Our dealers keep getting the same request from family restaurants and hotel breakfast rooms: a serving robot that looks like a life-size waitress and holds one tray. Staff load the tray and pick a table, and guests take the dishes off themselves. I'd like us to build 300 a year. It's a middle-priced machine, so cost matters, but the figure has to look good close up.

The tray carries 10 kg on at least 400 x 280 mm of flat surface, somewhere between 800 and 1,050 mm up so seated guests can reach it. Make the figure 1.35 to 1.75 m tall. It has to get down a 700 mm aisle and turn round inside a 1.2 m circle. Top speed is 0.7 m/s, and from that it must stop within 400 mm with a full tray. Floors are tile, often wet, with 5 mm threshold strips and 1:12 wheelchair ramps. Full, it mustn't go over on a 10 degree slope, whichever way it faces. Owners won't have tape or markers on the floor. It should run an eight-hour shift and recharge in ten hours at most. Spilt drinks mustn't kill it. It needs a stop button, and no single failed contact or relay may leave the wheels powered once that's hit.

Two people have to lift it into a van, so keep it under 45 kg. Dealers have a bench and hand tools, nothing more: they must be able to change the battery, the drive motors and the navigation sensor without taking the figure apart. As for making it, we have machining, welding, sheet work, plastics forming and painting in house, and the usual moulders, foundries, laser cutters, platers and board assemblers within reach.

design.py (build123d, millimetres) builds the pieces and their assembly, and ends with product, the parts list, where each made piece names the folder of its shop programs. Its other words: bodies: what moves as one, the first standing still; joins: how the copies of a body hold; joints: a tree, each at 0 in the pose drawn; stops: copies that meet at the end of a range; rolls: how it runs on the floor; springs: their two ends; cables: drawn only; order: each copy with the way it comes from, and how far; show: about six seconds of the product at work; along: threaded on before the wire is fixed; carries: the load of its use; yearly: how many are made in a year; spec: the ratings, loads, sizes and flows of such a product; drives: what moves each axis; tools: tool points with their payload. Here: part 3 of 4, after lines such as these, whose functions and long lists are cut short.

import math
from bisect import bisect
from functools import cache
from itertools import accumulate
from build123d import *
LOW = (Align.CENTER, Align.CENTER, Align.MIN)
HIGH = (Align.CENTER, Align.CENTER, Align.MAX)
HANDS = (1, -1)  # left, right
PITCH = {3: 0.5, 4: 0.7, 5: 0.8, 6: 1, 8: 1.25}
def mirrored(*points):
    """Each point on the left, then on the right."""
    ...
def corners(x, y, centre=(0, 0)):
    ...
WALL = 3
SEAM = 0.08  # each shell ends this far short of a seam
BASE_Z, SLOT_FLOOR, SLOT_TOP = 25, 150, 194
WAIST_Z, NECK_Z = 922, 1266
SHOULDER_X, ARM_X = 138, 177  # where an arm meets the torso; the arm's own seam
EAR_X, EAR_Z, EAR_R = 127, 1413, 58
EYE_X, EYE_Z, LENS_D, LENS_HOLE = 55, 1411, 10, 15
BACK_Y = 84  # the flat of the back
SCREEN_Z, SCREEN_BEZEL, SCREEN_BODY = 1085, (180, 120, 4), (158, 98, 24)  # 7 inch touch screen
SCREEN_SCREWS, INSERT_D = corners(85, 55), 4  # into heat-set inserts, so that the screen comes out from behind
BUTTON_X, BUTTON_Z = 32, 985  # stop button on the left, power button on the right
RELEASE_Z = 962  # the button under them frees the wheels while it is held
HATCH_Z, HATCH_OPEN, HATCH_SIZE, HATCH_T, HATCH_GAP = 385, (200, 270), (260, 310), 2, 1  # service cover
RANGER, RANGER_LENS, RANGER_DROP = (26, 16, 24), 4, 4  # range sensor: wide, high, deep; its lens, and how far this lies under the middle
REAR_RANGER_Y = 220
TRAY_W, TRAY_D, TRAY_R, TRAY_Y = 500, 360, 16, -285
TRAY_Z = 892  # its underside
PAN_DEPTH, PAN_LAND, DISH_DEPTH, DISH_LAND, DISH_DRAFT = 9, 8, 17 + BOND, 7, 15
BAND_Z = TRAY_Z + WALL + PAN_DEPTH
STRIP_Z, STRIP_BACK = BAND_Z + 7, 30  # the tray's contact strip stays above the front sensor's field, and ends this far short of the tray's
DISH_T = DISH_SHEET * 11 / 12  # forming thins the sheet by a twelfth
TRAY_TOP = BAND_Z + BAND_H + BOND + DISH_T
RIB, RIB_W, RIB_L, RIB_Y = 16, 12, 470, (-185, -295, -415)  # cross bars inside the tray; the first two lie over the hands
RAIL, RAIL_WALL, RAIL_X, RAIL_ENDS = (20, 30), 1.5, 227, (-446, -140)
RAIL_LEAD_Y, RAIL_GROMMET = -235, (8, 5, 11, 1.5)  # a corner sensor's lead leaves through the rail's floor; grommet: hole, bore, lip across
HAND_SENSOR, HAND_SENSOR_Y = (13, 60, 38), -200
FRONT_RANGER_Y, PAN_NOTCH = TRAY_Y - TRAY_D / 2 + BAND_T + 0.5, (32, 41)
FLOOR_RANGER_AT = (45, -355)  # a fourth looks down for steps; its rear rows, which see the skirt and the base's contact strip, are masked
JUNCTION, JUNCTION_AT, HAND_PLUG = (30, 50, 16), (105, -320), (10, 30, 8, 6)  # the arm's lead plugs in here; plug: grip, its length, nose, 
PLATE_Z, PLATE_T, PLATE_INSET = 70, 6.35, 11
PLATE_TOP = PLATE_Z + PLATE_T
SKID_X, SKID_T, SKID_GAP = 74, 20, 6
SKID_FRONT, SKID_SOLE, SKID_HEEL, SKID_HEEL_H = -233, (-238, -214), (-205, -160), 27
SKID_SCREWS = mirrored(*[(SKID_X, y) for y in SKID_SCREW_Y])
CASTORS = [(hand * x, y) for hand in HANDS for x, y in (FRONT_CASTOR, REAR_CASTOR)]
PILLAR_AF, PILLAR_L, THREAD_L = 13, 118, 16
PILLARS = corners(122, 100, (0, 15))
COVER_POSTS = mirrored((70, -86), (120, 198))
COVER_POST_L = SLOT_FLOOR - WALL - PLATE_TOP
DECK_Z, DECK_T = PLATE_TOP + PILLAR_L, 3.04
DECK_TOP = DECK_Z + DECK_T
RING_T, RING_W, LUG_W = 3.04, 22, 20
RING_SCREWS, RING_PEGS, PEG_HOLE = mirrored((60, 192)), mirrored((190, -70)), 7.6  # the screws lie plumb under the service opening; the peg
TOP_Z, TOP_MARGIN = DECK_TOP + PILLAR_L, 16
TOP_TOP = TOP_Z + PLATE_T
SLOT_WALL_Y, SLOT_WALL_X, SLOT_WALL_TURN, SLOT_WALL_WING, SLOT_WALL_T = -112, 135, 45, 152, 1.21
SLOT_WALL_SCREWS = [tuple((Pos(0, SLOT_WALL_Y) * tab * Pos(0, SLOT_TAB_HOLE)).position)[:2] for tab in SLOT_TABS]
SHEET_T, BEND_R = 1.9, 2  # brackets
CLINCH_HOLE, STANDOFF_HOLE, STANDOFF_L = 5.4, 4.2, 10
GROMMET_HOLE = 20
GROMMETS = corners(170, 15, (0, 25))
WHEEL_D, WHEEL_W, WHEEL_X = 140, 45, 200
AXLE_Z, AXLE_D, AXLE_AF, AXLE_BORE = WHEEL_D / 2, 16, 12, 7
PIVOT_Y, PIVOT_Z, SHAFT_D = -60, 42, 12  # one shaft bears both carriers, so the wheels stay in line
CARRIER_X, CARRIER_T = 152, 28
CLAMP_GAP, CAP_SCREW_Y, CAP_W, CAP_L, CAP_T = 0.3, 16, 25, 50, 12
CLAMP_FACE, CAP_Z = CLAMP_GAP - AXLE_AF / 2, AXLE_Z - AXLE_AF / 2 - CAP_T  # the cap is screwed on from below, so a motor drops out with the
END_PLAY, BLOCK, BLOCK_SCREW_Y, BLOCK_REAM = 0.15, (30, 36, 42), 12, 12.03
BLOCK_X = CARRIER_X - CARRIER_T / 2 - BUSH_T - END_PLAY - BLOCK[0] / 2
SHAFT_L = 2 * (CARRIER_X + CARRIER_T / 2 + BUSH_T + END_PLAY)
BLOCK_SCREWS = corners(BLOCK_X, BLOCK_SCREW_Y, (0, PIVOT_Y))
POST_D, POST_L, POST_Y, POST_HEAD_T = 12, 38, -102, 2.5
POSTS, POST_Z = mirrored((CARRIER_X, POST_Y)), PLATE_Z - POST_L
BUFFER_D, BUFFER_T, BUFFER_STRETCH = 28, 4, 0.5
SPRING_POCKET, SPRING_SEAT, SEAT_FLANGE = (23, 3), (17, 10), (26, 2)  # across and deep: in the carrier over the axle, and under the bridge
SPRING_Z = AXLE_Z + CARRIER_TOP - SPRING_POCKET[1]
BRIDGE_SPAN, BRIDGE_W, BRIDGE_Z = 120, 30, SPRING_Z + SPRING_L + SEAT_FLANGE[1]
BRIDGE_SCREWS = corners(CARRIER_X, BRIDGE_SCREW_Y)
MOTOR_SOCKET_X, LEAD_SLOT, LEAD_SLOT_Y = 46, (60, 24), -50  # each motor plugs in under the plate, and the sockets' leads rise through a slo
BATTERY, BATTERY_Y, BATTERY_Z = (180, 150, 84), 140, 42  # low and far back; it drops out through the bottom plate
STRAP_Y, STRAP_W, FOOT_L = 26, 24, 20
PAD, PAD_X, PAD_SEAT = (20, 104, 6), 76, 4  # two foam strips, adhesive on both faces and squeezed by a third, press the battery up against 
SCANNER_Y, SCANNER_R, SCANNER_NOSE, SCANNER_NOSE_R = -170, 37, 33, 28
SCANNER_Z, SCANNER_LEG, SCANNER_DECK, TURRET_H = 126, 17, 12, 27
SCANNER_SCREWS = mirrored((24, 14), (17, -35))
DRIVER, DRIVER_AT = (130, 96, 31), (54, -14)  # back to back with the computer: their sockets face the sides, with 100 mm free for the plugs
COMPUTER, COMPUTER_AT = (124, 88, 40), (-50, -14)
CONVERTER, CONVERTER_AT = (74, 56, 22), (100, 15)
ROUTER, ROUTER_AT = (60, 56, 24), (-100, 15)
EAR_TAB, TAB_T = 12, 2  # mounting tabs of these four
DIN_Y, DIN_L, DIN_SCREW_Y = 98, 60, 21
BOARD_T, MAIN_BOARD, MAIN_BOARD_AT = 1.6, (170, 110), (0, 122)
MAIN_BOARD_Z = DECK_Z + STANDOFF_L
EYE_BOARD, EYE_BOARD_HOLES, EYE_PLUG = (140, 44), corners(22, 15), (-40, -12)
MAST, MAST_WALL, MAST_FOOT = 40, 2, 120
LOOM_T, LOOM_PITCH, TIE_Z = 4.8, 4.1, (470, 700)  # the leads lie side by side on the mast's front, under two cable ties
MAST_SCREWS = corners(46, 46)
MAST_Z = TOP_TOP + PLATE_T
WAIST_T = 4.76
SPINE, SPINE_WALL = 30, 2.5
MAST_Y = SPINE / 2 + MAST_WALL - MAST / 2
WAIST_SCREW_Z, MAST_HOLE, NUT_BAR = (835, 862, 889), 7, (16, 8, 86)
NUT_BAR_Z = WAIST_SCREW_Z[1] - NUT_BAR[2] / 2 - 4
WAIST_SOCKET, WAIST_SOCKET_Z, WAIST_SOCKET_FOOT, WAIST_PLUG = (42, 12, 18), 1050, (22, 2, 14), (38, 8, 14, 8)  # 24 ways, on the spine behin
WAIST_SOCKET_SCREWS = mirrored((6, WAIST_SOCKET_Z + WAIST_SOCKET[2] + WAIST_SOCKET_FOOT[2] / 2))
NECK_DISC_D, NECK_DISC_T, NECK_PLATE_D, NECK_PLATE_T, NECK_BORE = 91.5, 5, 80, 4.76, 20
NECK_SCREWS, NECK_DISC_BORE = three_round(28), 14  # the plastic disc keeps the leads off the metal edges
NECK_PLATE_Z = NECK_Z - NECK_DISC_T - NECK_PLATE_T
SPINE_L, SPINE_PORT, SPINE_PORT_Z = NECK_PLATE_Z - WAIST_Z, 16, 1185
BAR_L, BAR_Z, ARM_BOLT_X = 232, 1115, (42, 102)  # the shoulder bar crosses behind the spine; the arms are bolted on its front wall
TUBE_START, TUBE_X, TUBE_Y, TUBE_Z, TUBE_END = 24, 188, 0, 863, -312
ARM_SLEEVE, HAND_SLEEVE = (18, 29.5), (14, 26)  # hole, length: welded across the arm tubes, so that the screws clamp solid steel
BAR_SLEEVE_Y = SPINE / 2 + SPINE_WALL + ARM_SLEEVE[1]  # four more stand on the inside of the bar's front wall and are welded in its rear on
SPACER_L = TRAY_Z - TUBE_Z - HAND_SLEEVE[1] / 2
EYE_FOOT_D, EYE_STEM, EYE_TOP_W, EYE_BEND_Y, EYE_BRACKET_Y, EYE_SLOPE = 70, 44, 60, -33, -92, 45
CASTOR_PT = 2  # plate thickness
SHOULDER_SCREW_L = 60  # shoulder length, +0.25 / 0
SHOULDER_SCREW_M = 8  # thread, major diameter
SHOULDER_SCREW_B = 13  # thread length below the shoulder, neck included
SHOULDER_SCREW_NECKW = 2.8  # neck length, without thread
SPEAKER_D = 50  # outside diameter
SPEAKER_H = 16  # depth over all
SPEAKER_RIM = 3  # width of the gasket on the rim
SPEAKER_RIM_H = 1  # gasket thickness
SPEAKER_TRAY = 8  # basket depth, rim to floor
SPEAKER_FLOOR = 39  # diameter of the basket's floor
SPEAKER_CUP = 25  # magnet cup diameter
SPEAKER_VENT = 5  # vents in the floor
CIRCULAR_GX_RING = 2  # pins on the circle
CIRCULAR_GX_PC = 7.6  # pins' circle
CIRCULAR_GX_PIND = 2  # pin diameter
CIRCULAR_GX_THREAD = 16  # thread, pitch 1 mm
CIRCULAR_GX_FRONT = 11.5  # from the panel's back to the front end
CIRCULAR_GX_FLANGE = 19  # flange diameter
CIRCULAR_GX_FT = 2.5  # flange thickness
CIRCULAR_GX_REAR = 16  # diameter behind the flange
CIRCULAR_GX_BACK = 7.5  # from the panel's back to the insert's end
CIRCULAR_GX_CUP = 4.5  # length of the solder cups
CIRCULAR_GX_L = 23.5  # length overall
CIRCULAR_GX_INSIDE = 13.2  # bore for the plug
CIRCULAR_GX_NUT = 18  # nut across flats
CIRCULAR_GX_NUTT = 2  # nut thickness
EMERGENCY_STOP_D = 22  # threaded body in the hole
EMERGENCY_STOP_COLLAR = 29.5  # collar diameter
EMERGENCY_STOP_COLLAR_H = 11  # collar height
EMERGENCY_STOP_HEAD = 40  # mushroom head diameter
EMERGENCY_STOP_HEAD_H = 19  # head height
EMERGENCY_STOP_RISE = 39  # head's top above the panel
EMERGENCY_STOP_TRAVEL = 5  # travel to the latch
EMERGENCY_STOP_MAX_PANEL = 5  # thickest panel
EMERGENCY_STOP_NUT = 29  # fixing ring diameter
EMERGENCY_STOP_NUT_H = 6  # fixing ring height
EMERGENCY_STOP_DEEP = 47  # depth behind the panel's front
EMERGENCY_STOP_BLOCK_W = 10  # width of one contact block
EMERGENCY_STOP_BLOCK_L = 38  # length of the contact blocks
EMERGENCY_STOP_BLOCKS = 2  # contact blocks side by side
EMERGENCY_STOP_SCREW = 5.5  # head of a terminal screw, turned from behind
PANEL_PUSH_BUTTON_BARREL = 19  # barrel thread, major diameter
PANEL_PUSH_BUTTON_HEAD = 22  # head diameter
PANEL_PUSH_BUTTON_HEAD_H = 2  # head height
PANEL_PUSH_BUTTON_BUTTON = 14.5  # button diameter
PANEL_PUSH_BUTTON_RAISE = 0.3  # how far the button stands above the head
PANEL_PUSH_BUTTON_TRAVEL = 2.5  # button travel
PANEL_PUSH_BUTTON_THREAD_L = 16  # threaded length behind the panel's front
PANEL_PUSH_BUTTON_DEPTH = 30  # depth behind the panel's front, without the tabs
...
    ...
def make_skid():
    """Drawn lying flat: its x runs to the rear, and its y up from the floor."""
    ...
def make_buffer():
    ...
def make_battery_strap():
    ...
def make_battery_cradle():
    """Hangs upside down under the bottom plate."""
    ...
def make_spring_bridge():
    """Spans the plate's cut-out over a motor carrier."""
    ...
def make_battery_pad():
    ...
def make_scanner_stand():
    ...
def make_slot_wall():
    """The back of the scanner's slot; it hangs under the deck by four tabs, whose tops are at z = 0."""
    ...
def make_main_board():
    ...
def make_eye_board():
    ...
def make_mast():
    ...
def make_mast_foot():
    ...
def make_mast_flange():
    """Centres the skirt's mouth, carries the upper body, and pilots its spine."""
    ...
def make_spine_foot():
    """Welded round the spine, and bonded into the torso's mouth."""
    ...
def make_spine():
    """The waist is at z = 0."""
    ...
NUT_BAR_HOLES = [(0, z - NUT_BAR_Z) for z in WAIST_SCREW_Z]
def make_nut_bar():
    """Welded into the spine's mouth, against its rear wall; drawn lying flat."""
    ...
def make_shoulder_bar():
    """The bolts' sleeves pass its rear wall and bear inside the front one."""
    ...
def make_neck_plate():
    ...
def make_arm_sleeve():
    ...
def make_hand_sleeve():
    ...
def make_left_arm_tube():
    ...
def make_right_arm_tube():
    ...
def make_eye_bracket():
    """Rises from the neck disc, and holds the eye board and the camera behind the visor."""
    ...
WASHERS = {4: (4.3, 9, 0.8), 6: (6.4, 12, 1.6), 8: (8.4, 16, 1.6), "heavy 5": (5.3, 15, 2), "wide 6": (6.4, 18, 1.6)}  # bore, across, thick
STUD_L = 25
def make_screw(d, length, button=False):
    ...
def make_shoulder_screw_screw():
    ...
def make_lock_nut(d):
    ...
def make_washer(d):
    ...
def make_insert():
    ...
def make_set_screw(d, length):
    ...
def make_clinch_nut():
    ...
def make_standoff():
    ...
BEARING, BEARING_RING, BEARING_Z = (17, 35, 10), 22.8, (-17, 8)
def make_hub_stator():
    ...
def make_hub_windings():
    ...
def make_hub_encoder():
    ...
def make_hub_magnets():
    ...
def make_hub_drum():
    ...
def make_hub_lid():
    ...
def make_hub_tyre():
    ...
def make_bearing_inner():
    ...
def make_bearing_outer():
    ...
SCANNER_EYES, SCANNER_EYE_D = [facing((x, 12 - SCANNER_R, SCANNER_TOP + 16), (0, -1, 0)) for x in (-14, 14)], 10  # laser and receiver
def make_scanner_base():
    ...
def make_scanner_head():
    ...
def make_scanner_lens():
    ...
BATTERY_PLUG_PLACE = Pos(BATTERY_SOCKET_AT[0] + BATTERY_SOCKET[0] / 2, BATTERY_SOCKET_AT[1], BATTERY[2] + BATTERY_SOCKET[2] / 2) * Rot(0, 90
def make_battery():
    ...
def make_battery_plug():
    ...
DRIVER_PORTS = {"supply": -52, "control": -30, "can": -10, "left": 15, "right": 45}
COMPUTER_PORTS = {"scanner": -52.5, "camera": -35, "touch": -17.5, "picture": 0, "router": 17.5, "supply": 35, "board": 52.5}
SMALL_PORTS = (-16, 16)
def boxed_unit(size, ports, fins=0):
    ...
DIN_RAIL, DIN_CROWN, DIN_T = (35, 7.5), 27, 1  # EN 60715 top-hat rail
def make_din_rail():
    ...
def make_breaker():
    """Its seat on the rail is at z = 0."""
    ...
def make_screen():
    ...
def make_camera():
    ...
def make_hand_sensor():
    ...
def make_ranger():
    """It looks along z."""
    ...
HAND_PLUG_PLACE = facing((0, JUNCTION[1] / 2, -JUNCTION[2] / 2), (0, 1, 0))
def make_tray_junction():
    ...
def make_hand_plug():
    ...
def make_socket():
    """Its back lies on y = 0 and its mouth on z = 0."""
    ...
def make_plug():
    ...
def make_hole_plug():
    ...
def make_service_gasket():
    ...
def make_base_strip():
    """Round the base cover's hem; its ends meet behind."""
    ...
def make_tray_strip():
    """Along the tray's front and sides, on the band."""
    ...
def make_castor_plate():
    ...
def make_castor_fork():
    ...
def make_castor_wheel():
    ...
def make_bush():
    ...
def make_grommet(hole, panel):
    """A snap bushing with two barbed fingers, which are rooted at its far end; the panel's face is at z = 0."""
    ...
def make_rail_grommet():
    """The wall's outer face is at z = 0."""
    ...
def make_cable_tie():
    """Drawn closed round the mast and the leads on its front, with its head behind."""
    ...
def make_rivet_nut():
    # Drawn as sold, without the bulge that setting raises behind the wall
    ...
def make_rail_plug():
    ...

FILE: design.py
def make_speaker_basket():
    a, b, g = SPEAKER_D / 2 - SPEAKER_RIM - 0.8, SPEAKER_FLOOR / 2, -SPEAKER_RIM_H
    with BuildPart() as basket:
        with BuildSketch(Plane.XZ):  # 0.5 mm sheet, pressed to a tray with a flat rim
            with BuildLine():
                Polyline((0, -SPEAKER_TRAY), (b, -SPEAKER_TRAY), (a, g), (SPEAKER_D / 2, g), (SPEAKER_D / 2, g - 0.5), (a + 0.5, g - 0.5), (b + 0.4, -SPEAKER_TRAY - 0.5), (0, -SPEAKER_TRAY - 0.5), close=True)
            make_face()
        revolve(axis=Axis.Z)
        with PolarLocations((SPEAKER_CUP + SPEAKER_FLOOR) / 4, 6):
            Cylinder(SPEAKER_VENT / 2, 100, mode=Mode.SUBTRACT)
        with Locations((0, 0, -SPEAKER_H)):
            Cylinder(SPEAKER_CUP / 2, SPEAKER_H - SPEAKER_TRAY, align=LOW)  # the magnet in its cup
        fillet(basket.edges().group_by(Axis.Z)[0], 0.5)
    return basket.part


def make_speaker_cone():
    a, g, c = SPEAKER_D / 2 - SPEAKER_RIM, -SPEAKER_RIM_H, SPEAKER_CUP * 0.36
    roll, low = 0.07 * SPEAKER_D, -SPEAKER_TRAY + 0.6
    with BuildPart() as cone:
        with BuildSketch(Plane.XZ):  # rim, roll, cone and dome: one curve drawn twice, 0.25 mm apart
            with BuildLine():
                for up in (0, 0.25):
                    Line((a - 0.02, g + up), (a - 0.8, g + up))
                    ThreePointArc((a - 0.8, g + up), (a - 0.8 - roll / 2, g + up + 0.1 * roll), (a - 0.8 - roll, g + up))
                    Line((a - 0.8 - roll, g + up), (c, low + up))
                    ThreePointArc((c, low + up), (c / 2, low + up + 0.19 * c), (0, low + up + 0.25 * c))
                Line((a - 0.02, g), (a - 0.02, g + 0.25))
                Line((0, low + 0.25 * c), (0, low + 0.25 * c + 0.25))
            make_face()
        revolve(axis=Axis.Z)
    return cone.part


def make_speaker_gasket():
    with BuildPart() as gasket:
        Cylinder(SPEAKER_D / 2, SPEAKER_RIM_H, align=HIGH)
        Cylinder(SPEAKER_D / 2 - SPEAKER_RIM, SPEAKER_RIM_H, align=HIGH, mode=Mode.SUBTRACT)
    return gasket.part


def make_speaker_terminals():
    wide = (SPEAKER_FLOOR - SPEAKER_CUP) / 2 - 0.6
    with BuildPart() as terminals:
        with Locations((0, -(SPEAKER_FLOOR + SPEAKER_CUP) / 4, -SPEAKER_TRAY - 0.5)):
            Box(SPEAKER_CUP * 0.38, wide, 0.6, align=HIGH)
        with Locations((-SPEAKER_CUP * 0.1, -(SPEAKER_FLOOR + SPEAKER_CUP) / 4, -SPEAKER_TRAY - 1.1), (SPEAKER_CUP * 0.1, -(SPEAKER_FLOOR + SPEAKER_CUP) / 4, -SPEAKER_TRAY - 1.1)):
            Cylinder(min(wide, SPEAKER_CUP * 0.2) * 0.4, 0.2, align=HIGH)  # solder
    return terminals.part


def make_circular_gx_shell():
    with BuildPart() as shell:
        with BuildSketch(Plane.XY.offset(-CIRCULAR_GX_BACK)):
            Circle(CIRCULAR_GX_REAR / 2)
        extrude(amount=CIRCULAR_GX_BACK)
        with BuildSketch(Plane.XY.offset(-CIRCULAR_GX_FT)):
            Circle(CIRCULAR_GX_FLANGE / 2)
        extrude(amount=CIRCULAR_GX_FT)
        with BuildSketch():
            Circle(CIRCULAR_GX_THREAD / 2)
        extrude(amount=CIRCULAR_GX_FRONT)
        chamfer(shell.faces().sort_by(Axis.Z)[-1].edges(), 0.4)
        Cylinder(CIRCULAR_GX_INSIDE / 2, 3 * CIRCULAR_GX_L, mode=Mode.SUBTRACT)
        with Locations((0, CIRCULAR_GX_INSIDE / 2, 0)):  # the slot for the plug's key
            Box(2.2, 1.2, CIRCULAR_GX_FRONT + 1, align=LOW, mode=Mode.SUBTRACT)
    return shell.part


def make_circular_gx_insert():
    with BuildPart() as insert:
        with Locations((0, 0, -CIRCULAR_GX_BACK)):
            Cylinder(CIRCULAR_GX_INSIDE / 2, CIRCULAR_GX_BACK + 1, align=LOW)
        with PolarLocations(CIRCULAR_GX_PC / 2, CIRCULAR_GX_RING, start_angle=90 + 180 / CIRCULAR_GX_RING):
            Cylinder(CIRCULAR_GX_PIND / 2, 3 * CIRCULAR_GX_L, mode=Mode.SUBTRACT)
    return insert.part


def make_circular_gx_pins():
    with BuildPart() as pins:
        with BuildSketch(Plane.XY.offset(-CIRCULAR_GX_BACK - CIRCULAR_GX_CUP)):
            with PolarLocations(CIRCULAR_GX_PC / 2, CIRCULAR_GX_RING, start_angle=90 + 180 / CIRCULAR_GX_RING):
                Circle(CIRCULAR_GX_PIND / 2)
        extrude(amount=CIRCULAR_GX_L - 2)
        chamfer(pins.faces().group_by(Axis.Z)[-1].edges(), 0.2 * CIRCULAR_GX_PIND)
        with BuildSketch(Plane.XY.offset(-CIRCULAR_GX_BACK - CIRCULAR_GX_CUP)):  # hollow ends for the solder
            with PolarLocations(CIRCULAR_GX_PC / 2, CIRCULAR_GX_RING, start_angle=90 + 180 / CIRCULAR_GX_RING):
                Circle(0.32 * CIRCULAR_GX_PIND)
        extrude(amount=CIRCULAR_GX_CUP - 0.5, mode=Mode.SUBTRACT)
    return pins.part


def make_circular_gx_nut():
    with BuildPart() as nut:
        with BuildSketch(Plane.XY.offset(NUT_PANEL)):
            RegularPolygon(CIRCULAR_GX_NUT / 2, 6, major_radius=False)
            Circle(CIRCULAR_GX_THREAD / 2 + 0.04, mode=Mode.SUBTRACT)
        extrude(amount=CIRCULAR_GX_NUTT)
    return nut.part


def make_emergency_stop_body():
    with BuildPart() as body:
        Cylinder(EMERGENCY_STOP_COLLAR / 2, EMERGENCY_STOP_COLLAR_H, align=LOW)
        fillet(body.edges().group_by(Axis.Z)[-1], 1.2)
        Cylinder(EMERGENCY_STOP_D / 2, EMERGENCY_STOP_MAX_PANEL + EMERGENCY_STOP_NUT_H + 2, rotation=(180, 0, 0), align=LOW)
        with Locations((0, 0, EMERGENCY_STOP_COLLAR_H)):
            Cylinder(0.41 * EMERGENCY_STOP_D + 0.15, 2 * EMERGENCY_STOP_TRAVEL + 2, mode=Mode.SUBTRACT)  # the head's stem slides here
    return body.part


def make_emergency_stop_head():
    with BuildPart() as head:
        with Locations((0, 0, EMERGENCY_STOP_RISE - EMERGENCY_STOP_HEAD_H / 2)):
            Cylinder(EMERGENCY_STOP_HEAD / 2, EMERGENCY_STOP_HEAD_H)
        fillet(head.edges().group_by(Axis.Z)[-1], 0.5 * EMERGENCY_STOP_HEAD_H)
        fillet(head.edges().group_by(Axis.Z)[0], 1.5)
        with Locations((0, 0, EMERGENCY_STOP_COLLAR_H - 0.8)):
            Cylinder(0.41 * EMERGENCY_STOP_D, EMERGENCY_STOP_RISE - EMERGENCY_STOP_COLLAR_H - 2, align=LOW)
        with BuildSketch(Plane.XY.offset(EMERGENCY_STOP_RISE)):  # arrows that show the way to turn
            for a in (0, 120, 240):
                SlotArc(CenterArc((0, 0), 0.19 * EMERGENCY_STOP_HEAD, a, 60), 0.035 * EMERGENCY_STOP_HEAD)
            with PolarLocations(0.19 * EMERGENCY_STOP_HEAD, 3):
                RegularPolygon(0.07 * EMERGENCY_STOP_HEAD, 3, rotation=30)
        extrude(amount=-0.7, mode=Mode.SUBTRACT)
    return head.part


def make_emergency_stop_nut():
    with BuildPart() as nut:
        with Locations((0, 0, -NUT_PANEL - EMERGENCY_STOP_NUT_H / 2)):
            Cylinder(EMERGENCY_STOP_NUT / 2, EMERGENCY_STOP_NUT_H)
            with PolarLocations(EMERGENCY_STOP_NUT / 2, 12):
                Cylinder(0.05 * EMERGENCY_STOP_NUT, EMERGENCY_STOP_NUT_H, mode=Mode.SUBTRACT)
            Cylinder(EMERGENCY_STOP_D / 2, EMERGENCY_STOP_NUT_H, mode=Mode.SUBTRACT)
    return nut.part


def make_emergency_stop_contacts():
    top = -EMERGENCY_STOP_MAX_PANEL - EMERGENCY_STOP_NUT_H - 2
    with BuildPart() as contacts:
        with Locations((0, 0, top - 3)):
            Box(EMERGENCY_STOP_COLLAR, EMERGENCY_STOP_COLLAR, 6)  # coupling on the body's end
        fillet(contacts.edges().filter_by(Axis.Z), 2)
        with Locations((0, 0, (top - 6 - EMERGENCY_STOP_DEEP) / 2)):
            with GridLocations(EMERGENCY_STOP_BLOCK_W, 0, EMERGENCY_STOP_BLOCKS, 1):
                Box(EMERGENCY_STOP_BLOCK_W - 0.3, EMERGENCY_STOP_BLOCK_L, EMERGENCY_STOP_DEEP + top - 6)
        with GridLocations(EMERGENCY_STOP_BLOCK_W, EMERGENCY_STOP_BLOCK_L, EMERGENCY_STOP_BLOCKS, 2):
            with Locations((0, 0, 8 - EMERGENCY_STOP_DEEP)):
                Box(4.5, 12, 4.5, mode=Mode.SUBTRACT)  # the wire goes in at the block's end
        with GridLocations(EMERGENCY_STOP_BLOCK_W, EMERGENCY_STOP_BLOCK_L - 10, EMERGENCY_STOP_BLOCKS, 2):
            with Locations((0, 0, -EMERGENCY_STOP_DEEP)):
                Cylinder(EMERGENCY_STOP_SCREW / 2 + 0.5, 6, mode=Mode.SUBTRACT)
            with Locations((0, 0, 2.2 - EMERGENCY_STOP_DEEP)):
                Cylinder(EMERGENCY_STOP_SCREW / 2, 2.4)  # terminal screw, sunk
            with Locations((0, 0, 1 - EMERGENCY_STOP_DEEP)):
                Box(EMERGENCY_STOP_SCREW, 1, 1.6, mode=Mode.SUBTRACT)
    return contacts.part


def make_panel_push_button_body():
    with BuildPart() as body:
        with Locations((0, 0, PANEL_PUSH_BUTTON_HEAD_H / 2)):
            Cylinder(PANEL_PUSH_BUTTON_HEAD / 2, PANEL_PUSH_BUTTON_HEAD_H)
        chamfer(body.edges().sort_by(Axis.Z)[-1], 0.8)
        with Locations((0, 0, -PANEL_PUSH_BUTTON_THREAD_L / 2)):
            Cylinder(PANEL_PUSH_BUTTON_BARREL / 2, PANEL_PUSH_BUTTON_THREAD_L)
        with Locations((0, 0, -PANEL_PUSH_BUTTON_DEPTH / 2)):
            Cylinder(PANEL_PUSH_BUTTON_BARREL / 2 - 1, PANEL_PUSH_BUTTON_DEPTH)  # plastic switch block
        with Locations(*[(x, y, -PANEL_PUSH_BUTTON_DEPTH - PANEL_PUSH_BUTTON_TAB_L / 2) for x, y in PANEL_PUSH_BUTTON_TABS]):
            Box(0.5, 2.8, PANEL_PUSH_BUTTON_TAB_L)
        with Locations(*[Location((x, y, -PANEL_PUSH_BUTTON_DEPTH - PANEL_PUSH_BUTTON_TAB_L + 2), (0, 90, 0)) for x, y in PANEL_PUSH_BUTTON_TABS]):
            Cylinder(0.6, 1, mode=Mode.SUBTRACT)
        with Locations((0, 0, PANEL_PUSH_BUTTON_HEAD_H)):  # light ring round the button
            Cylinder(PANEL_PUSH_BUTTON_RING / 2, 0.5, mode=Mode.SUBTRACT)
        with Locations((0, 0, PANEL_PUSH_BUTTON_HEAD_H - 2.6 - PANEL_PUSH_BUTTON_TRAVEL)):
            Cylinder(PANEL_PUSH_BUTTON_BUTTON / 2 + 0.1, 9, align=LOW, mode=Mode.SUBTRACT)
    return body.part


def make_panel_push_button_button():
    with BuildPart() as button:
        with Locations((0, 0, PANEL_PUSH_BUTTON_HEAD_H - 2.5)):
            Cylinder(PANEL_PUSH_BUTTON_BUTTON / 2, 2.5 + PANEL_PUSH_BUTTON_RAISE, align=LOW)
        fillet(button.edges().sort_by(Axis.Z)[-1], 0.25)
    return button.part


def make_panel_push_button_nut():
    with BuildPart() as nut:
        with BuildSketch(Plane.XY.offset(-NUT_PANEL)):
            RegularPolygon(PANEL_PUSH_BUTTON_NUT / 2, 6, major_radius=False)
            Circle(PANEL_PUSH_BUTTON_BARREL / 2 + 0.04, mode=Mode.SUBTRACT)
        extrude(amount=-3)
    return nut.part


# ---- Places

UP, DOWN, AHEAD, BACK, LEFT, RIGHT = (0, 0, 1), (0, 0, -1), (0, -1, 0), (0, 1, 0), (1, 0, 0), (-1, 0, 0)


def standing(part, points, z, way=UP):
    """A copy at each point of one level, with its own z pointing the given way."""
    return [facing((x, y, z), way) * part for x, y in points]


def placed(part, places):
    return [place * part for place in places]


CASTOR_PLACES = [Pos(x, y, PLATE_Z) * Rot(0, 0, -90) for x, y in CASTORS]
HUB_PLACES = [Pos(hand * WHEEL_X, 0, AXLE_Z) * Rot(0, hand * 90, 0) for hand in HANDS]
BEARING_PLACES = [hub * Pos(0, 0, z) for hub in HUB_PLACES for z in BEARING_Z]
CARRIERS = mirrored((CARRIER_X, 0))
MOTOR_SOCKET_PLACES = [Plane((hand * MOTOR_SOCKET_X, 0, PLATE_Z), (0, hand, 0), (-hand, 0, 0)).location for hand in HANDS]
BATTERY_PLACE = Pos(0, BATTERY_Y, BATTERY_Z)
DRIVER_PLACE, COMPUTER_PLACE = Pos(*DRIVER_AT, DECK_TOP) * Rot(0, 0, -90), Pos(*COMPUTER_AT, DECK_TOP) * Rot(0, 0, 90)
RANGER_PLACES = [Plane((0, REAR_RANGER_Y, DECK_Z - RANGER[1] / 2), RIGHT, BACK).location,
                 Plane((0, FRONT_RANGER_Y, TRAY_TOP - DISH_DEPTH - DISH_T - RANGER[1] / 2), LEFT, AHEAD).location,
                 Plane((*FLOOR_RANGER_AT, TRAY_Z - RANGER[2]), LEFT, DOWN).location]
REAR_RANGER, FRONT_RANGER, FLOOR_RANGER = RANGER_PLACES
CORNER_RANGERS = [Plane((hand * RAIL_X, RAIL_ENDS[0], TRAY_Z - RAIL_WALL - RANGER[0] / 2), (0, 0, hand), AHEAD).location for hand in HANDS]
JUNCTION_PLACE = Pos(*JUNCTION_AT, TRAY_Z)
SCANNER_PLACE = Pos(0, SCANNER_Y, SCANNER_Z)

BACK_FACE = Plane(origin=(0, BACK_Y, 0), x_dir=RIGHT, z_dir=BACK).location
STOP_PLACE, POWER_PLACE, SCREEN_PLACE = (Pos(x, 0, z) * BACK_FACE for x, z in ((BUTTON_X, BUTTON_Z), (-BUTTON_X, BUTTON_Z), (0, SCREEN_Z)))
RELEASE_PLACE = Pos(0, 0, RELEASE_Z) * BACK_FACE
HATCH_FACE = HATCH_GAP + HATCH_T + 0.2  # the formed cover comes out a little thicker at its screws
SOCKET_SAG = 0.08  # its flat flange bridges the curved wall
SOCKET_PLACE = socket_seat() * Pos(0, 0, -WALL - SOCKET_SAG)
EAR_PLACES = [Pos(hand * EAR_X, 0, EAR_Z) * Rot(0, hand * 90, 0) for hand in HANDS]
EYE_PLACE = Pos(0, EYE_BRACKET_Y + SHEET_T / 2, EYE_Z) * Rot(90, 0, 0)  # on the back of the bracket's pad
ARM_BOLTS = [(hand * x, BAR_Z) for hand in HANDS for x in ARM_BOLT_X]
HAND_POINTS = [(hand * TUBE_X, y) for hand in HANDS for y in RIB_Y[:2]]
PALM_Z = TUBE_Z - HAND_SLEEVE[1] / 2
CONVERTER_PLACE, ROUTER_PLACE = Pos(*CONVERTER_AT, TOP_TOP) * Rot(0, 0, -90), Pos(*ROUTER_AT, TOP_TOP) * Rot(0, 0, 90)
BREAKER_Z = TOP_TOP + DIN_RAIL[1]
WAIST_SOCKET_Y = (SPINE + WAIST_SOCKET[1]) / 2


def on_the_pivot(out, way=1):
    """A place on each side on the pivot's axis, so far outboard of the carrier's middle, with its z pointing out (1) or in (-1)."""
    return [facing((hand * (CARRIER_X + out), PIVOT_Y, PIVOT_Z), (hand * way, 0, 0)) for hand in HANDS]


SHAFT_END = SHAFT_L / 2 - CARRIER_X

if __name__ == "__main__":
    assembly = Compound(children=[
        Pos(0, 0, PLATE_Z) * make_bottom_plate(),  # Bottom plate-1
        *placed(make_castor_plate(), [seat * Pos(0, 0, PLATE_Z) for seat in CASTOR_SEATS]),  # Castor plate
        *placed(make_castor_fork(), CASTOR_PLACES),  # Castor fork
        *placed(make_castor_wheel(), CASTOR_PLACES),  # Castor wheel
        *standing(make_screw(6, 10, True), CASTOR_SCREWS, PLATE_Z - CASTOR_PT, DOWN),  # Castor screw
        *standing(make_pillar(), PILLARS, PLATE_TOP),  # Pillar
        *standing(make_pillar(), PILLARS, DECK_TOP),  # Pillar
        *standing(make_cover_post(), COVER_POSTS, PLATE_TOP),  # Cover post
        *standing(make_screw(6, 16), PILLARS + COVER_POSTS, PLATE_Z, DOWN),  # Foot screw
        *placed(make_skid(), [Plane.YZ.offset(hand * SKID_X).location for hand in HANDS]),  # Skid
        *standing(make_washer(6), SKID_SCREWS, PLATE_Z - SKID_HEEL_H, DOWN),  # Skid washer
        *standing(make_screw(6, 35), SKID_SCREWS, PLATE_Z - SKID_HEEL_H - WASHERS[6][2], DOWN),  # Skid screw
        *placed(make_pivot_block(), [Pos(hand * BLOCK_X, PIVOT_Y, PLATE_Z) for hand in HANDS]),  # Pivot block
        *standing(make_screw(6, 50), BLOCK_SCREWS, PLATE_Z - BLOCK[2], DOWN),  # Block screw
        Pos(-SHAFT_L / 2, PIVOT_Y, PIVOT_Z) * Rot(0, 90, 0) * make_pivot_shaft(),  # Pivot shaft-1
        *standing(make_set_screw(5, 8), mirrored((BLOCK_X, PIVOT_Y)), PIVOT_Z - SHAFT_D / 2 - 8, DOWN),  # Shaft set screw
        *placed(make_washer("wide 6"), on_the_pivot(SHAFT_END)),  # Shaft washer
        *placed(make_screw(6, 12, True), on_the_pivot(SHAFT_END + WASHERS["wide 6"][2])),  # Shaft screw
        *placed(make_motor_carrier(), [Pos(x, y, AXLE_Z) for x, y in CARRIERS]),  # Motor carrier
        *placed(make_bush(), on_the_pivot(CARRIER_T / 2) + on_the_pivot(-CARRIER_T / 2, -1)),  # Bush
        *placed(make_hub_stator(), HUB_PLACES),  # Hub stator
        *placed(make_hub_windings(), HUB_PLACES),  # Hub windings
        *placed(make_hub_encoder(), HUB_PLACES),  # Hub encoder
        *placed(make_hub_magnets(), HUB_PLACES),  # Hub magnets
        *placed(make_hub_drum(), HUB_PLACES),  # Hub drum
        *placed(make_hub_lid(), HUB_PLACES),  # Hub lid
        *placed(make_hub_tyre(), HUB_PLACES),  # Tyre
        *placed(make_bearing_inner(), BEARING_PLACES),  # Hub bearing inner
        *placed(make_bearing_outer(), BEARING_PLACES),  # Hub bearing outer
        *placed(make_axle_cap(), [Pos(x, y, CAP_Z) for x, y in CARRIERS]),  # Axle cap
        *standing(make_screw(6, 25), corners(CARRIER_X, CAP_SCREW_Y), CAP_Z, DOWN),  # Axle screw
        *standing(make_buffer(), POSTS, PLATE_Z - BUFFER_T),  # Buffer
        *standing(make_buffer(), POSTS, POST_Z + POST_HEAD_T),  # Buffer
        *standing(make_guide_post(), POSTS, POST_Z, DOWN),  # Guide post
        *standing(make_screw(6, 45), POSTS, POST_Z, DOWN),  # Post screw
        *placed(make_spring_bridge(), [Pos(x, y, PLATE_TOP) * Rot(0, 0, 90) for x, y in CARRIERS]),  # Spring bridge
        *standing(make_screw(5, 8, True), BRIDGE_SCREWS, PLATE_TOP + SHEET_T),  # Bridge screw
        *standing(make_spring_seat(), CARRIERS, BRIDGE_Z),  # Spring seat
        *standing(make_screw(6, 20, True), CARRIERS, BRIDGE_Z - SPRING_SEAT[1], DOWN),  # Seat screw
        *standing(make_lock_nut(6), CARRIERS, BRIDGE_Z + SHEET_T),  # Seat nut
        *standing(make_wheel_spring(), CARRIERS, SPRING_Z),  # Wheel spring
        *placed(make_socket(), MOTOR_SOCKET_PLACES),  # Motor socket
        *standing(make_screw(3, 8, True), MOTOR_SOCKET_SCREWS, PLATE_Z - WAIST_SOCKET_FOOT[1], DOWN),  # Motor socket screw
        *placed(make_plug(), [socket * Pos(0, WAIST_SOCKET[1] / 2) for socket in MOTOR_SOCKET_PLACES]),  # Motor plug
        BATTERY_PLACE * make_battery(),  # Battery-1
        BATTERY_PLACE * BATTERY_PLUG_PLACE * make_battery_plug(),  # Battery plug-1
        *placed(make_battery_strap(), [Pos(0, BATTERY_Y + way * STRAP_Y, PLATE_TOP) for way in (-1, 1)]),  # Battery strap
        *standing(make_screw(4, 8, True), STRAP_SCREWS, PLATE_TOP + SHEET_T),  # Strap screw
        Pos(0, BATTERY_Y, PLATE_Z) * Rot(0, 180, 0) * make_battery_cradle(),  # Battery cradle-1
        *placed(make_battery_pad(), [Pos(hand * PAD_X, BATTERY_Y, BATTERY_Z - PAD_SEAT) for hand in HANDS]),  # Battery pad
        *standing(make_screw(5, 8, True), CRADLE_SCREWS, PLATE_Z - SHEET_T, DOWN),  # Cradle screw
        Pos(0, SCANNER_Y, PLATE_Z - SHEET_T) * make_scanner_stand(),  # Scanner stand-1
        *standing(make_screw(4, 8, True), STAND_FEET, PLATE_Z - SHEET_T, DOWN),  # Stand screw
        SCANNER_PLACE * make_scanner_base(),  # Scanner base-1
        SCANNER_PLACE * make_scanner_head(),  # Scanner head-1
        *placed(make_scanner_lens(), [SCANNER_PLACE * eye for eye in SCANNER_EYES]),  # Scanner lens
        *standing(make_screw(3, 8, True), shifted(SCANNER_SCREWS, (0, SCANNER_Y)), SCANNER_Z - SHEET_T, DOWN),  # Scanner screw
        Location() * make_base_cover(),  # Base cover-1
        Location() * make_base_strip(),  # Base strip-1
        SOCKET_PLACE * make_circular_gx_shell(),  # Charging socket shell-1
        SOCKET_PLACE * make_circular_gx_insert(),  # Charging socket insert-1
        SOCKET_PLACE * make_circular_gx_pins(),  # Charging socket pins-1
        SOCKET_PLACE * Pos(0, 0, WALL + SOCKET_SAG - NUT_PANEL) * make_circular_gx_nut(),  # Charging socket nut-1
        *standing(make_washer(6), COVER_POSTS, SLOT_FLOOR),  # Cover washer
        *standing(make_screw(6, 16, True), COVER_POSTS, SLOT_FLOOR + WASHERS[6][2]),  # Cover screw
        Pos(0, 0, DECK_Z) * make_deck(),  # Deck-1
        *standing(make_clinch_nut(), DECK_NUTS, DECK_Z, DOWN),  # Clinch nut
        *standing(make_clinch_nut(), SLOT_WALL_SCREWS, DECK_Z - SLOT_WALL_T, DOWN),  # Clinch nut
        *standing(make_standoff(), DECK_STANDOFFS, DECK_Z),  # Standoff
        *standing(make_grommet(GROMMET_HOLE, DECK_T), GROMMETS, DECK_TOP),  # Grommet
        Pos(0, SLOT_WALL_Y, DECK_Z) * make_slot_wall(),  # Slot wall-1
        *standing(make_screw(4, 8, True), SLOT_WALL_SCREWS, DECK_TOP),  # Slot wall screw
        *standing(make_screw(4, 8), RING_PEGS, DECK_TOP),  # Ring peg
        *placed(make_ranger(), RANGER_PLACES),  # Range sensor
        *standing(make_set_screw(6, STUD_L), PILLARS, DECK_Z + (DECK_T + STUD_L) / 2),  # Pillar stud
        DRIVER_PLACE * boxed_unit(DRIVER, DRIVER_PORTS.values(), 9),  # Motor driver-1
        COMPUTER_PLACE * boxed_unit(COMPUTER, COMPUTER_PORTS.values(), 11),  # Computer-1
        *standing(make_screw(4, 8, True), DECK_UNIT_SCREWS, DECK_TOP + TAB_T),  # Deck unit screw
        Pos(*MAIN_BOARD_AT, MAIN_BOARD_Z) * make_main_board(),  # Main board-1
        *standing(make_screw(3, 8, True), DECK_STANDOFFS, MAIN_BOARD_Z + BOARD_T),  # Board screw
        Pos(0, 0, TOP_Z) * make_top_plate(),  # Top plate-1
        *standing(make_screw(6, 16), PILLARS, TOP_TOP),  # Top screw
        CONVERTER_PLACE * boxed_unit(CONVERTER, SMALL_PORTS, 6),  # Converter-1
        ROUTER_PLACE * boxed_unit(ROUTER, SMALL_PORTS),  # Router-1
        *standing(make_screw(4, 8, True), TOP_UNIT_SCREWS, TOP_TOP + TAB_T),  # Top unit screw
        Pos(0, DIN_Y, TOP_TOP) * make_din_rail(),  # Breaker rail-1
        *standing(make_screw(4, 8, True), DIN_SCREWS, TOP_TOP + DIN_T),  # Breaker rail screw
        Pos(0, DIN_Y, BREAKER_Z) * make_breaker(),  # Breaker-1
        Pos(0, 0, TOP_TOP) * make_mast_foot(),  # Mast foot-1
        Pos(0, MAST_Y, MAST_Z) * make_mast(),  # Mast-1
        Pos(0, 0, WAIST_Z - WAIST_T) * make_mast_flange(),  # Mast flange-1
        *standing(make_screw(6, 25), MAST_SCREWS, MAST_Z),  # Mast screw
        *standing(make_lock_nut(6), MAST_SCREWS, TOP_Z, DOWN),  # Mast nut
        *placed(make_cable_tie(), [Pos(0, MAST_Y, z) for z in TIE_Z]),  # Cable tie
        Location() * make_skirt_front(),  # Skirt front-1
        Location() * make_skirt_rear(),  # Skirt rear-1
        *placed(make_skirt_backing(), [Rot(0, 0, turn) * FRONT_SEAM.location for turn in (0, 180)]),  # Skirt backing
        *placed(make_hole_plug(), plug_seats()),  # Hole plug
        Pos(0, 0, DECK_TOP) * make_shell_ring(),  # Shell ring-1
        *standing(make_screw(4, 10), RING_SCREWS, DECK_TOP + RING_T),  # Ring screw
        *placed(make_rivet_nut(), hatch_seats()),  # Rivet nut
        Location() * make_service_gasket(),  # Service gasket-1
        Location() * make_service_cover(),  # Service cover-1
        *placed(make_washer(4), [seat * Pos(0, 0, HATCH_FACE) for seat in hatch_seats()]),  # Service washer
        *placed(make_screw(4, 16, True), [seat * Pos(0, 0, HATCH_FACE + WASHERS[4][2]) for seat in hatch_seats()]),  # Service screw
        Pos(0, 0, WAIST_Z) * make_spine_foot(),  # Spine foot-1
        Pos(0, 0, WAIST_Z) * make_spine(),  # Spine-1
        Pos(0, SPINE / 2 - SPINE_WALL, NUT_BAR_Z) * Rot(90, 0, 0) * make_nut_bar(),  # Nut bar-1
        Pos(0, 0, WAIST_Z) * make_waist_seal(),  # Waist seal-1
        Pos(0, SPINE / 2, WAIST_SOCKET_Z) * make_socket(),  # Waist socket-1
        *placed(make_screw(3, 6, True), [facing((x, SPINE / 2 + WAIST_SOCKET_FOOT[1], z), BACK) for x, z in WAIST_SOCKET_SCREWS]),  # Waist socket screw
        Pos(0, WAIST_SOCKET_Y, WAIST_SOCKET_Z) * make_plug(),  # Waist plug-1
        Plane((0, -SPINE / 2, SPINE_PORT_Z), UP, AHEAD).location * make_grommet(SPINE_PORT, SPINE_WALL),  # Spine grommet-1
        Pos(-BAR_L / 2, SPINE, BAR_Z) * Rot(0, 90, 0) * make_shoulder_bar(),  # Shoulder bar-1
        Pos(0, 0, NECK_PLATE_Z) * make_neck_plate(),  # Neck plate-1
        *placed(make_screw(6, 16), [facing((0, MAST_Y + MAST / 2, z), BACK) for z in WAIST_SCREW_Z]),  # Waist screw
        Location() * make_left_arm_tube(),  # Left arm tube-1
        Location() * make_right_arm_tube(),  # Right arm tube-1
        *placed(make_arm_sleeve(), [facing((x, y, z), BACK) for y in (SPINE / 2, BAR_SLEEVE_Y) for x, z in ARM_BOLTS]),  # Arm sleeve
        *standing(make_hand_sleeve(), HAND_POINTS, TRAY_Z - SPACER_L),  # Hand sleeve
        Location() * make_left_arm_outer(),  # Left arm outer-1
        Location() * make_left_arm_inner(),  # Left arm inner-1
        Location() * make_right_arm_outer(),  # Right arm outer-1
        Location() * make_right_arm_inner(),  # Right arm inner-1
        *placed(make_arm_backing(), [Plane.YZ.offset(hand * ARM_X).location for hand in HANDS]),  # Arm backing
        *placed(make_shoulder_ring(), [Plane.YZ.offset(hand * SHOULDER_SEAM.origin.X).location for hand in HANDS]),  # Shoulder ring
        *standing(make_tray_spacer(), HAND_POINTS, TRAY_Z),  # Tray spacer
        *placed(make_washer(8), [facing((x, SPINE / 2 - ARM_SLEEVE[1], z), AHEAD) for x, z in ARM_BOLTS]),  # Arm washer
        *placed(make_shoulder_screw_screw(), [facing((x, BAR_SLEEVE_Y - SHOULDER_SCREW_L, z), BACK) for x, z in ARM_BOLTS]),  # Arm bolt
        *placed(make_lock_nut(8), [facing((x, SPINE / 2 - ARM_SLEEVE[1] - WASHERS[8][2], z), AHEAD) for x, z in ARM_BOLTS]),  # Arm nut
        Location() * make_torso_front(),  # Torso front-1
        Location() * make_torso_rear(),  # Torso rear-1
        SCREEN_PLACE * make_screen(),  # Screen-1
        *placed(make_screw(3, 8, True), [SCREEN_PLACE * Pos(x, y, SCREEN_BEZEL[2]) for x, y in SCREEN_SCREWS]),  # Screen screw
        *placed(make_insert(), [SCREEN_PLACE * Pos(x, y) for x, y in SCREEN_SCREWS]),  # Screen insert
        STOP_PLACE * make_emergency_stop_body(),  # Stop button body-1
        STOP_PLACE * make_emergency_stop_head(),  # Stop button head-1
        STOP_PLACE * Pos(0, 0, NUT_PANEL - WALL) * make_emergency_stop_nut(),  # Stop button nut-1
        STOP_PLACE * make_emergency_stop_contacts(),  # Stop button contacts-1
        POWER_PLACE * make_panel_push_button_body(),  # Power button body-1
        POWER_PLACE * make_panel_push_button_button(),  # Power button-1
        POWER_PLACE * Pos(0, 0, NUT_PANEL - WALL) * make_panel_push_button_nut(),  # Power button nut-1
        RELEASE_PLACE * make_panel_push_button_body(),  # Release button body-1
        RELEASE_PLACE * make_panel_push_button_button(),  # Release button-1
        RELEASE_PLACE * Pos(0, 0, NUT_PANEL - WALL) * make_panel_push_button_nut(),  # Release button nut-1
        Pos(0, 0, NECK_Z - NECK_DISC_T) * make_neck_disc(),  # Neck disc-1
        Pos(0, 0, NECK_Z) * make_eye_bracket(),  # Eye bracket-1
        *standing(make_screw(4, 12), NECK_SCREWS, NECK_Z + SHEET_T),  # Neck screw
        *placed(make_standoff(), [EYE_PLACE * Pos(x, y) for x, y in EYE_BOARD_HOLES]),  # Standoff
        EYE_PLACE * Pos(0, 0, SHEET_T) * make_camera(),  # Camera-1
        EYE_PLACE * Pos(0, 0, STANDOFF_L) * make_eye_board(),  # Eye board-1
        *placed(make_screw(3, 8, True), [EYE_PLACE * Pos(x, y, STANDOFF_L + BOARD_T) for x, y in EYE_BOARD_HOLES]),  # Board screw
        Location() * make_head_front(),  # Head front-1
        Location() * make_head_rear(),  # Head rear-1
        FRONT_SEAM.location * make_head_backing(),  # Head backing-1
        Location() * make_face_mask(),  # Face mask-1
        Location() * make_visor(),  # Visor-1
        *placed(make_ear_baffle(), EAR_PLACES),  # Ear baffle
        *placed(make_ear_pod(), [ear * Pos(0, 0, WALL + SEAM) for ear in EAR_PLACES]),  # Ear pod
        *placed(make_speaker_basket(), EAR_PLACES),  # Speaker basket
        *placed(make_speaker_cone(), EAR_PLACES),  # Speaker cone
        *placed(make_speaker_gasket(), EAR_PLACES),  # Speaker gasket
        *placed(make_speaker_terminals(), EAR_PLACES),  # Speaker terminals
        Pos(0, TRAY_Y, BAND_Z) * make_tray_pan(),  # Tray pan-1
        Pos(0, TRAY_Y, BAND_Z) * make_tray_band(),  # Tray band-1
        Pos(0, TRAY_Y, STRIP_Z) * make_tray_strip(),  # Tray strip-1
        Pos(0, TRAY_Y, TRAY_TOP) * make_tray_dish(),  # Tray dish-1
        *placed(make_tray_rib(), [Pos(0, y, TRAY_Z + WALL) for y in RIB_Y]),  # Tray rib
        *placed(make_tray_rail(), [Pos(hand * RAIL_X, 0, TRAY_Z) for hand in HANDS]),  # Tray rail
        *placed(make_rail_plug(), [Pos(hand * RAIL_X, RAIL_ENDS[1], TRAY_Z - RAIL[1] / 2) * Rot(-90, 0, 90) for hand in HANDS]),  # Rail plug
        *placed(make_ranger(), CORNER_RANGERS),  # Corner sensor
        *standing(make_rail_grommet(), mirrored((RAIL_X, RAIL_LEAD_Y)), TRAY_Z - RAIL[1], DOWN),  # Rail grommet
        *standing(make_screw(5, 16), [(hand * RAIL_X, y) for hand in HANDS for y in RIB_Y], TRAY_Z - RAIL_WALL, DOWN),  # Rail screw
        *standing(make_washer("heavy 5"), HAND_POINTS, PALM_Z, DOWN),  # Tray washer
        *standing(make_screw(5, 60), HAND_POINTS, PALM_Z - WASHERS["heavy 5"][2], DOWN),  # Tray screw
        Pos(RAIL_X + RAIL[0] / 2, HAND_SENSOR_Y, TRAY_Z - 2) * make_hand_sensor(),  # Hand sensor-1
        JUNCTION_PLACE * make_tray_junction(),  # Tray junction-1
        JUNCTION_PLACE * HAND_PLUG_PLACE * make_hand_plug(),  # Hand plug-1
    ])


# ---- The product

WHITE, BLACK = "white paint", "black plastic"
ALLOY, SHEET_ALLOY, STEEL, BRIGHT_STEEL = "aluminium 6061-T6", "aluminium 5052-H32", "mild steel S235", "free-cutting steel 11SMnPb30"
SIDES = ("left", "right")
CASTOR_NAMES = ("front left", "rear left", "front right", "rear right")


def copies(name, *numbers):
    """copies("Pin", 3) is Pin-1 to Pin-3; copies("Pin", 5, 8) is Pin-5 to Pin-8."""
    first, last = numbers if len(numbers) == 2 else (1, numbers[0])
    return [f"{name}-{k}" for k in range(first, last + 1)]


def thread(d, start, end, male=False, pitch=None):
    return {"male": male, "d": d, "pitch": pitch or PITCH[d], "from": list(start), "to": list(end)}


def tapped(d, points, low, high):
    return [thread(d, (x, y, low), (x, y, high)) for x, y in points]


def both_ends(length):
    return tapped(6, [(0, 0)], 0, THREAD_L) + tapped(6, [(0, 0)], length, length - THREAD_L)


MADE = {  # material, finish, threads
    "Base cover": ("ABS", WHITE),
    "Skirt front": ("ABS", "#c81e32 paint"),  # red all over
    **{name: ("ABS", WHITE) for name in ("Skirt rear", "Service cover", "Torso front", "Torso rear", "Left arm outer", "Left arm inner", "Right arm outer", "Right arm inner",
                                         "Head front", "Head rear", "Ear pod", "Ear baffle")},
    "Visor": ("acrylic", "#252a33 plastic"),
    "Face mask": ("ABS", BLACK),
    **{name: ("ABS", "white plastic") for name in ("Neck disc", "Skirt backing", "Arm backing", "Head backing", "Shoulder ring")},
    "Waist seal": ("foam", "white"),
    "Tray dish": ("ABS", "#2c2c2f plastic"),
    "Tray pan": ("ABS", BLACK),
    "Tray band": ("stainless steel 304", "stainless steel"),
    "Tray rib": (ALLOY, "aluminium", tapped(5, RIB_HOLES, 0, RIB)),
    "Tray rail": ("aluminium 6063-T6", "aluminium"),
    "Tray spacer": (ALLOY, "aluminium"),
    "Bottom plate": (ALLOY, "aluminium", [hole for d, holes in PLATE_THREADS.items() for hole in tapped(d, holes, 0, PLATE_T)]),
    "Deck": (SHEET_ALLOY, WHITE),
    "Top plate": (ALLOY, "aluminium", tapped(4, TOP_UNIT_SCREWS + DIN_SCREWS, 0, PLATE_T)),
    "Shell ring": (STEEL, "zinc steel"),
    "Slot wall": (SHEET_ALLOY, WHITE),
    "Pillar": (BRIGHT_STEEL, "zinc steel", both_ends(PILLAR_L)),
    "Cover post": (BRIGHT_STEEL, "zinc steel", both_ends(COVER_POST_L)),
    **{name: (ALLOY, "aluminium") for name in ("Guide post", "Spring seat")},
    "Wheel spring": ("spring steel", "steel"),
    "Skid": ("acetal (POM)", "white plastic"),
    "Pivot shaft": ("stainless steel 303", "stainless steel", both_ends(SHAFT_L)),
    "Pivot block": (ALLOY, "aluminium", tapped(5, [(0, 0)], -BLOCK[2], PIVOT_Z - PLATE_Z - SHAFT_D / 2)),
    "Motor carrier": (ALLOY, "aluminium", tapped(6, CARRIER_THREADS, CLAMP_FACE, CLAMP_FACE + THREAD_L)),
    **{name: (STEEL, "zinc steel") for name in ("Axle cap", "Spring bridge", "Battery cradle")},
    "Battery pad": ("foam", "black"),
    "Buffer": ("rubber NR", "black rubber"),
    **{name: (SHEET_ALLOY, "aluminium") for name in ("Battery strap", "Scanner stand", "Eye bracket")},
    **{name: (STEEL, "dark grey paint") for name in ("Mast foot", "Mast", "Mast flange", "Spine foot", "Shoulder bar", "Left arm tube", "Right arm tube",
                                                      "Arm sleeve", "Hand sleeve")},
    "Spine": (STEEL, "dark grey paint", [thread(3, (x, SPINE / 2, z - WAIST_Z), (x, SPINE / 2 - SPINE_WALL, z - WAIST_Z)) for x, z in WAIST_SOCKET_SCREWS]),
    "Nut bar": (STEEL, "dark grey paint", tapped(6, NUT_BAR_HOLES, 0, NUT_BAR[1])),
    "Neck plate": (STEEL, "dark grey paint", tapped(4, NECK_SCREWS, 0, NECK_PLATE_T)),
    "Main board": ("FR4", "green"),
    "Eye board": ("FR4", "black"),
}
# Screws in tapped metal get medium thread-locker; those that bear on plastic are only drawn snug.
STANDARD = {
    "ISO7380 M6x10": ("Castor screw",),
    "ISO7380 M6x12": ("Shaft screw",),
    "ISO7380 M6x16": ("Cover screw",),
    "ISO7040 M6": ("Mast nut", "Seat nut"),
    "ISO7040 M8": ("Arm nut",),
    "ISO7380 M6x20": ("Seat screw",),
    "ISO4762 M6x16": ("Foot screw", "Top screw", "Waist screw"),
    "ISO4762 M6x25": ("Mast screw", "Axle screw"),
    "ISO4762 M6x35": ("Skid screw",),
    "ISO4762 M6x45": ("Post screw",),
    "ISO4762 M6x50": ("Block screw",),
    "ISO7380 M5x8": ("Cradle screw", "Bridge screw"),
    "ISO4762 M5x16": ("Rail screw",),
    "ISO4762 M5x60": ("Tray screw",),
    "ISO4762 M4x8": ("Ring peg",),
    "ISO4762 M4x10": ("Ring screw",),
    "ISO4762 M4x12": ("Neck screw",),
    "ISO7380 M4x8": ("Strap screw", "Stand screw", "Slot wall screw", "Deck unit screw", "Top unit screw", "Breaker rail screw"),
    "ISO7380 M4x16": ("Service screw",),
    "NYLON M4": ("Service washer",),
    "ISO7380 M3x8": ("Scanner screw", "Board screw", "Screen screw", "Motor socket screw"),
    "ISO7380 M3x6": ("Waist socket screw",),
    "ISO4026 M5x8": ("Shaft set screw",),
    "INSERT M3x3": ("Screen insert",),
    "ISO4026 M6x25": ("Pillar stud",),
    "ISO7089 M6": ("Cover washer", "Skid washer"),
    "ISO7089 M8": ("Arm washer",),
    "CLINCH M4": ("Clinch nut",),
    "STANDOFF M3x10": ("Standoff",),
}
UNITS = {  # as sold: its parts, each with material, finish, grams, threads
    "hub servo motor 5.5 inch, brushless, 24 V 100 W, 4 N m, 10 N m peak, 200 rpm, Hall sensors and 1024 line encoder": {
        "Hub stator": ("steel", "steel", 900), "Hub windings": ("copper", "copper", 380), "Hub encoder": ("epoxy board", "green", 10),
        "Hub magnets": ("neodymium", "nickel", 160), "Hub drum": ("steel", "black paint", 600), "Hub lid": ("aluminium", "black paint", 130),
        "Tyre": ("rubber", "black rubber", 250), "Hub bearing inner": ("bearing steel", "steel", 12), "Hub bearing outer": ("bearing steel", "steel", 27)},
    "swivel castor, top plate 60 x 60, 50 x 20 polyurethane, 15 mm trail, 40 kg": {
        "Castor plate": ("zinc steel", "zinc steel", 86), "Castor fork": ("zinc steel", "zinc steel", 93), "Castor wheel": ("polyurethane", "grey", 33)},
    "flanged plain bush 12 x 14 x 12, flange 20, plastic": {"Bush": ("filled pa6 with solid lubricant", "dark grey plastic", 0.94)},
    "large washer ISO 7093 M6, 6.4 x 18 x 1.6": {"Shaft washer": ("zinc steel", "zinc steel", 2.8)},
    "heavy washer DIN 7349 M5, 5.3 x 15 x 2": {"Tray washer": ("zinc steel", "zinc steel", 2.4)},

    "shoulder screw 10 x 60, M8, ISO 7379, 12.9": {
        "Arm bolt": ("alloy steel 12.9", "blackened steel", 51, [thread(SHOULDER_SCREW_M, (0, 0, -SHOULDER_SCREW_NECKW), (0, 0, -SHOULDER_SCREW_B), True)])},
    "rubber grommet for cables, 8 mm hole, 5 mm bore, panel 1.5": {"Rail grommet": ("rubber", "black rubber", 0.3)},
    "sealed motor socket, keyed, 3 ways of 20 A and 9 for signals, with mounting foot": {"Motor socket": ("PA6", BLACK, 14)},
    "sealed motor plug, keyed, 3 ways of 20 A and 9 for signals": {"Motor plug": ("PA6", BLACK, 11)},
    "ribbed hole plug for a 14 mm hole": {"Hole plug": ("polyethylene", "white plastic", 0.7)},
    "self-adhesive closed-cell EPDM foam tape 8 x 1.5, cut to length": {"Service gasket": ("foam", "black", 2)},
    "XT60 plug, keyed, 30 A": {"Battery plug": ("PA6", "yellow plastic", 4)},
    "wire-to-wire socket, 24 ways, keyed, 5 A a way, with mounting foot": {"Waist socket": ("PA6", BLACK, 12)},
    "wire-to-wire plug, 24 ways, keyed, 5 A a way": {"Waist plug": ("PA6", BLACK, 9)},
    "M8 sensor distributor, 5 poles, one inlet and three leads, with a CAN input for a monitored contact strip, sealed": {"Tray junction": ("PA6", BLACK, 25)},
    "rubber contact strip 14 x 8, self-adhesive, with end resistor and lead, 1.16 m with two moulded corners": {"Tray strip": ("rubber", "black rubber", 120)},
    "rubber contact strip 14 x 8, self-adhesive, with end resistor and lead, 1.78 m": {"Base strip": ("rubber", "black rubber", 180)},
    "M8 push-in plug, 5 poles, keyed, moulded on its lead": {"Hand plug": ("PA6", BLACK, 6)},
    "time-of-flight range sensor, 8 x 8 zones, 60 degrees, 3 m, 5 V 0.4 W, CAN, in a black case": {"Range sensor": ("ABS", BLACK, 10)},
    "time-of-flight range sensor, 8 x 8 zones, 60 degrees, 3 m, 5 V 0.4 W, CAN, in a grey case": {"Corner sensor": ("ABS", "grey plastic", 10)},
    "nylon snap bushing for cables, 20 mm hole, 17 mm bore, panel to 3.1": {"Grommet": ("PA6", BLACK, 1.2)},
    "nylon snap bushing for cables, 16 mm hole, 13 mm bore, panel to 2.6": {"Spine grommet": ("PA6", BLACK, 0.9)},
    "nylon cable tie, 4.8 wide and 250 long, closed round a square tube": {"Cable tie": ("pa66", "natural white nylon", 1.75)},
    "blind rivet nut M4, flat head, sheet 0.5-3, steel": {"Rivet nut": ("zinc steel", "zinc steel", 1.38, tapped(4, [(0, 0)], -5.5, -10))},
    "tube end plug or cap, plug for tube 30 x 20 x 1-2": {"Rail plug": ("polyethylene", "grey plastic", 3.7)},
    "lithium iron phosphate battery pack 25.6 V 20 Ah, 30 A, with protection board and thermistor": {"Battery": ("lithium cells in an ABS case", "#1565c0 plastic", 4300)},
    "2D laser scanner, 360 degrees, 12 m, 5 V 2.5 W, USB, with its motor": {
        "Scanner base": ("ABS", BLACK, 110, tapped(3, SCANNER_SCREWS, 0, 10)), "Scanner head": ("ABS", BLACK, 58), "Scanner lens": ("glass", "#20242c plastic", 1)},
    "two-channel servo driver for hub motors, 24 V, 15 A a channel, 30 A peak, CAN, separate control supply, dynamic brake with release input": {"Motor driver": ("aluminium", "black paint", 400)},
    "fanless ARM computer 12 V 8 W, 3 USB, Ethernet, HDMI, and a header with 3.3 V UART and line out": {"Computer": ("aluminium", "aluminium", 520)},
    "DC converter 24 V to 12 V 5 A, potted": {"Converter": ("aluminium", "aluminium", 170)},
    "Wi-Fi router module 12 V 2 W": {"Router": ("ABS", "white plastic", 70)},
    "top-hat rail 35 x 7.5, 60 long": {"Breaker rail": ("zinc steel", "zinc steel", 20)},
    "DC circuit breaker 1 pole C20, 60 V, with rail clip": {"Breaker": ("PA6", "light grey plastic", 110)},
    "touch screen 7 inch 1024 x 600, 12 V 4 W, HDMI and USB, panel mount": {"Screen": ("ABS and glass", BLACK, 380)},
    "USB camera module 5 V 0.7 W": {"Camera": ("ABS and glass", BLACK, 15)},
    "capacitive touch sensor 5 V 0.1 W, in a case": {"Hand sensor": ("ABS", "grey plastic", 30)},
    "GX aviation connector, 16 mm panel socket, 2 pins, 125 V, 7 A": {
        "Charging socket shell": ("zinc alloy, nickel plated", "nickel", 9.6, [thread(16, (0, 0, 0), (0, 0, 11.5), True, 1)]),
        "Charging socket insert": ("phenolic", BLACK, 1.2), "Charging socket pins": ("brass, silver plated", "brass", 0.91),
        "Charging socket nut": ("brass, nickel plated", "nickel", 1.4, [thread(16, (0, 0, 2), (0, 0, 4), False, 1)])},
    "emergency stop button 22 mm, 40 mm head, twist release, 2 NC": {
        "Stop button body": ("pa6", BLACK, 14, [thread(22, (0, 0, -13), (0, 0, -0.5), True, 1.5)]), "Stop button head": ("pa6", "red plastic", 14),
        "Stop button nut": ("pa6", "grey plastic", 4, [thread(22, (0, 0, -8), (0, 0, -2), False, 1.5)]), "Stop button contacts": ("pa6", "grey plastic", 28)},
    "panel push button 19 mm, latching, flush, 5 A, lit 12 V": {
        "Power button body": ("stainless steel 304", "stainless steel", 21.6, [thread(19, (0, 0, 0), (0, 0, -16), True, 1)]),
        "Power button": ("stainless steel 304", "stainless steel", 3.6),
        "Power button nut": ("nickel brass", "nickel", 4.2, [thread(19, (0, 0, -2), (0, 0, -5), False, 1)])},
    "panel push button 19 mm, momentary, flush, 5 A": {
        "Release button body": ("stainless steel 304", "stainless steel", 21.6, [thread(19, (0, 0, 0), (0, 0, -16), True, 1)]),
        "Release button": ("stainless steel 304", "stainless steel", 3.6),
        "Release button nut": ("nickel brass", "nickel", 4.2, [thread(19, (0, 0, -2), (0, 0, -5), False, 1)])},
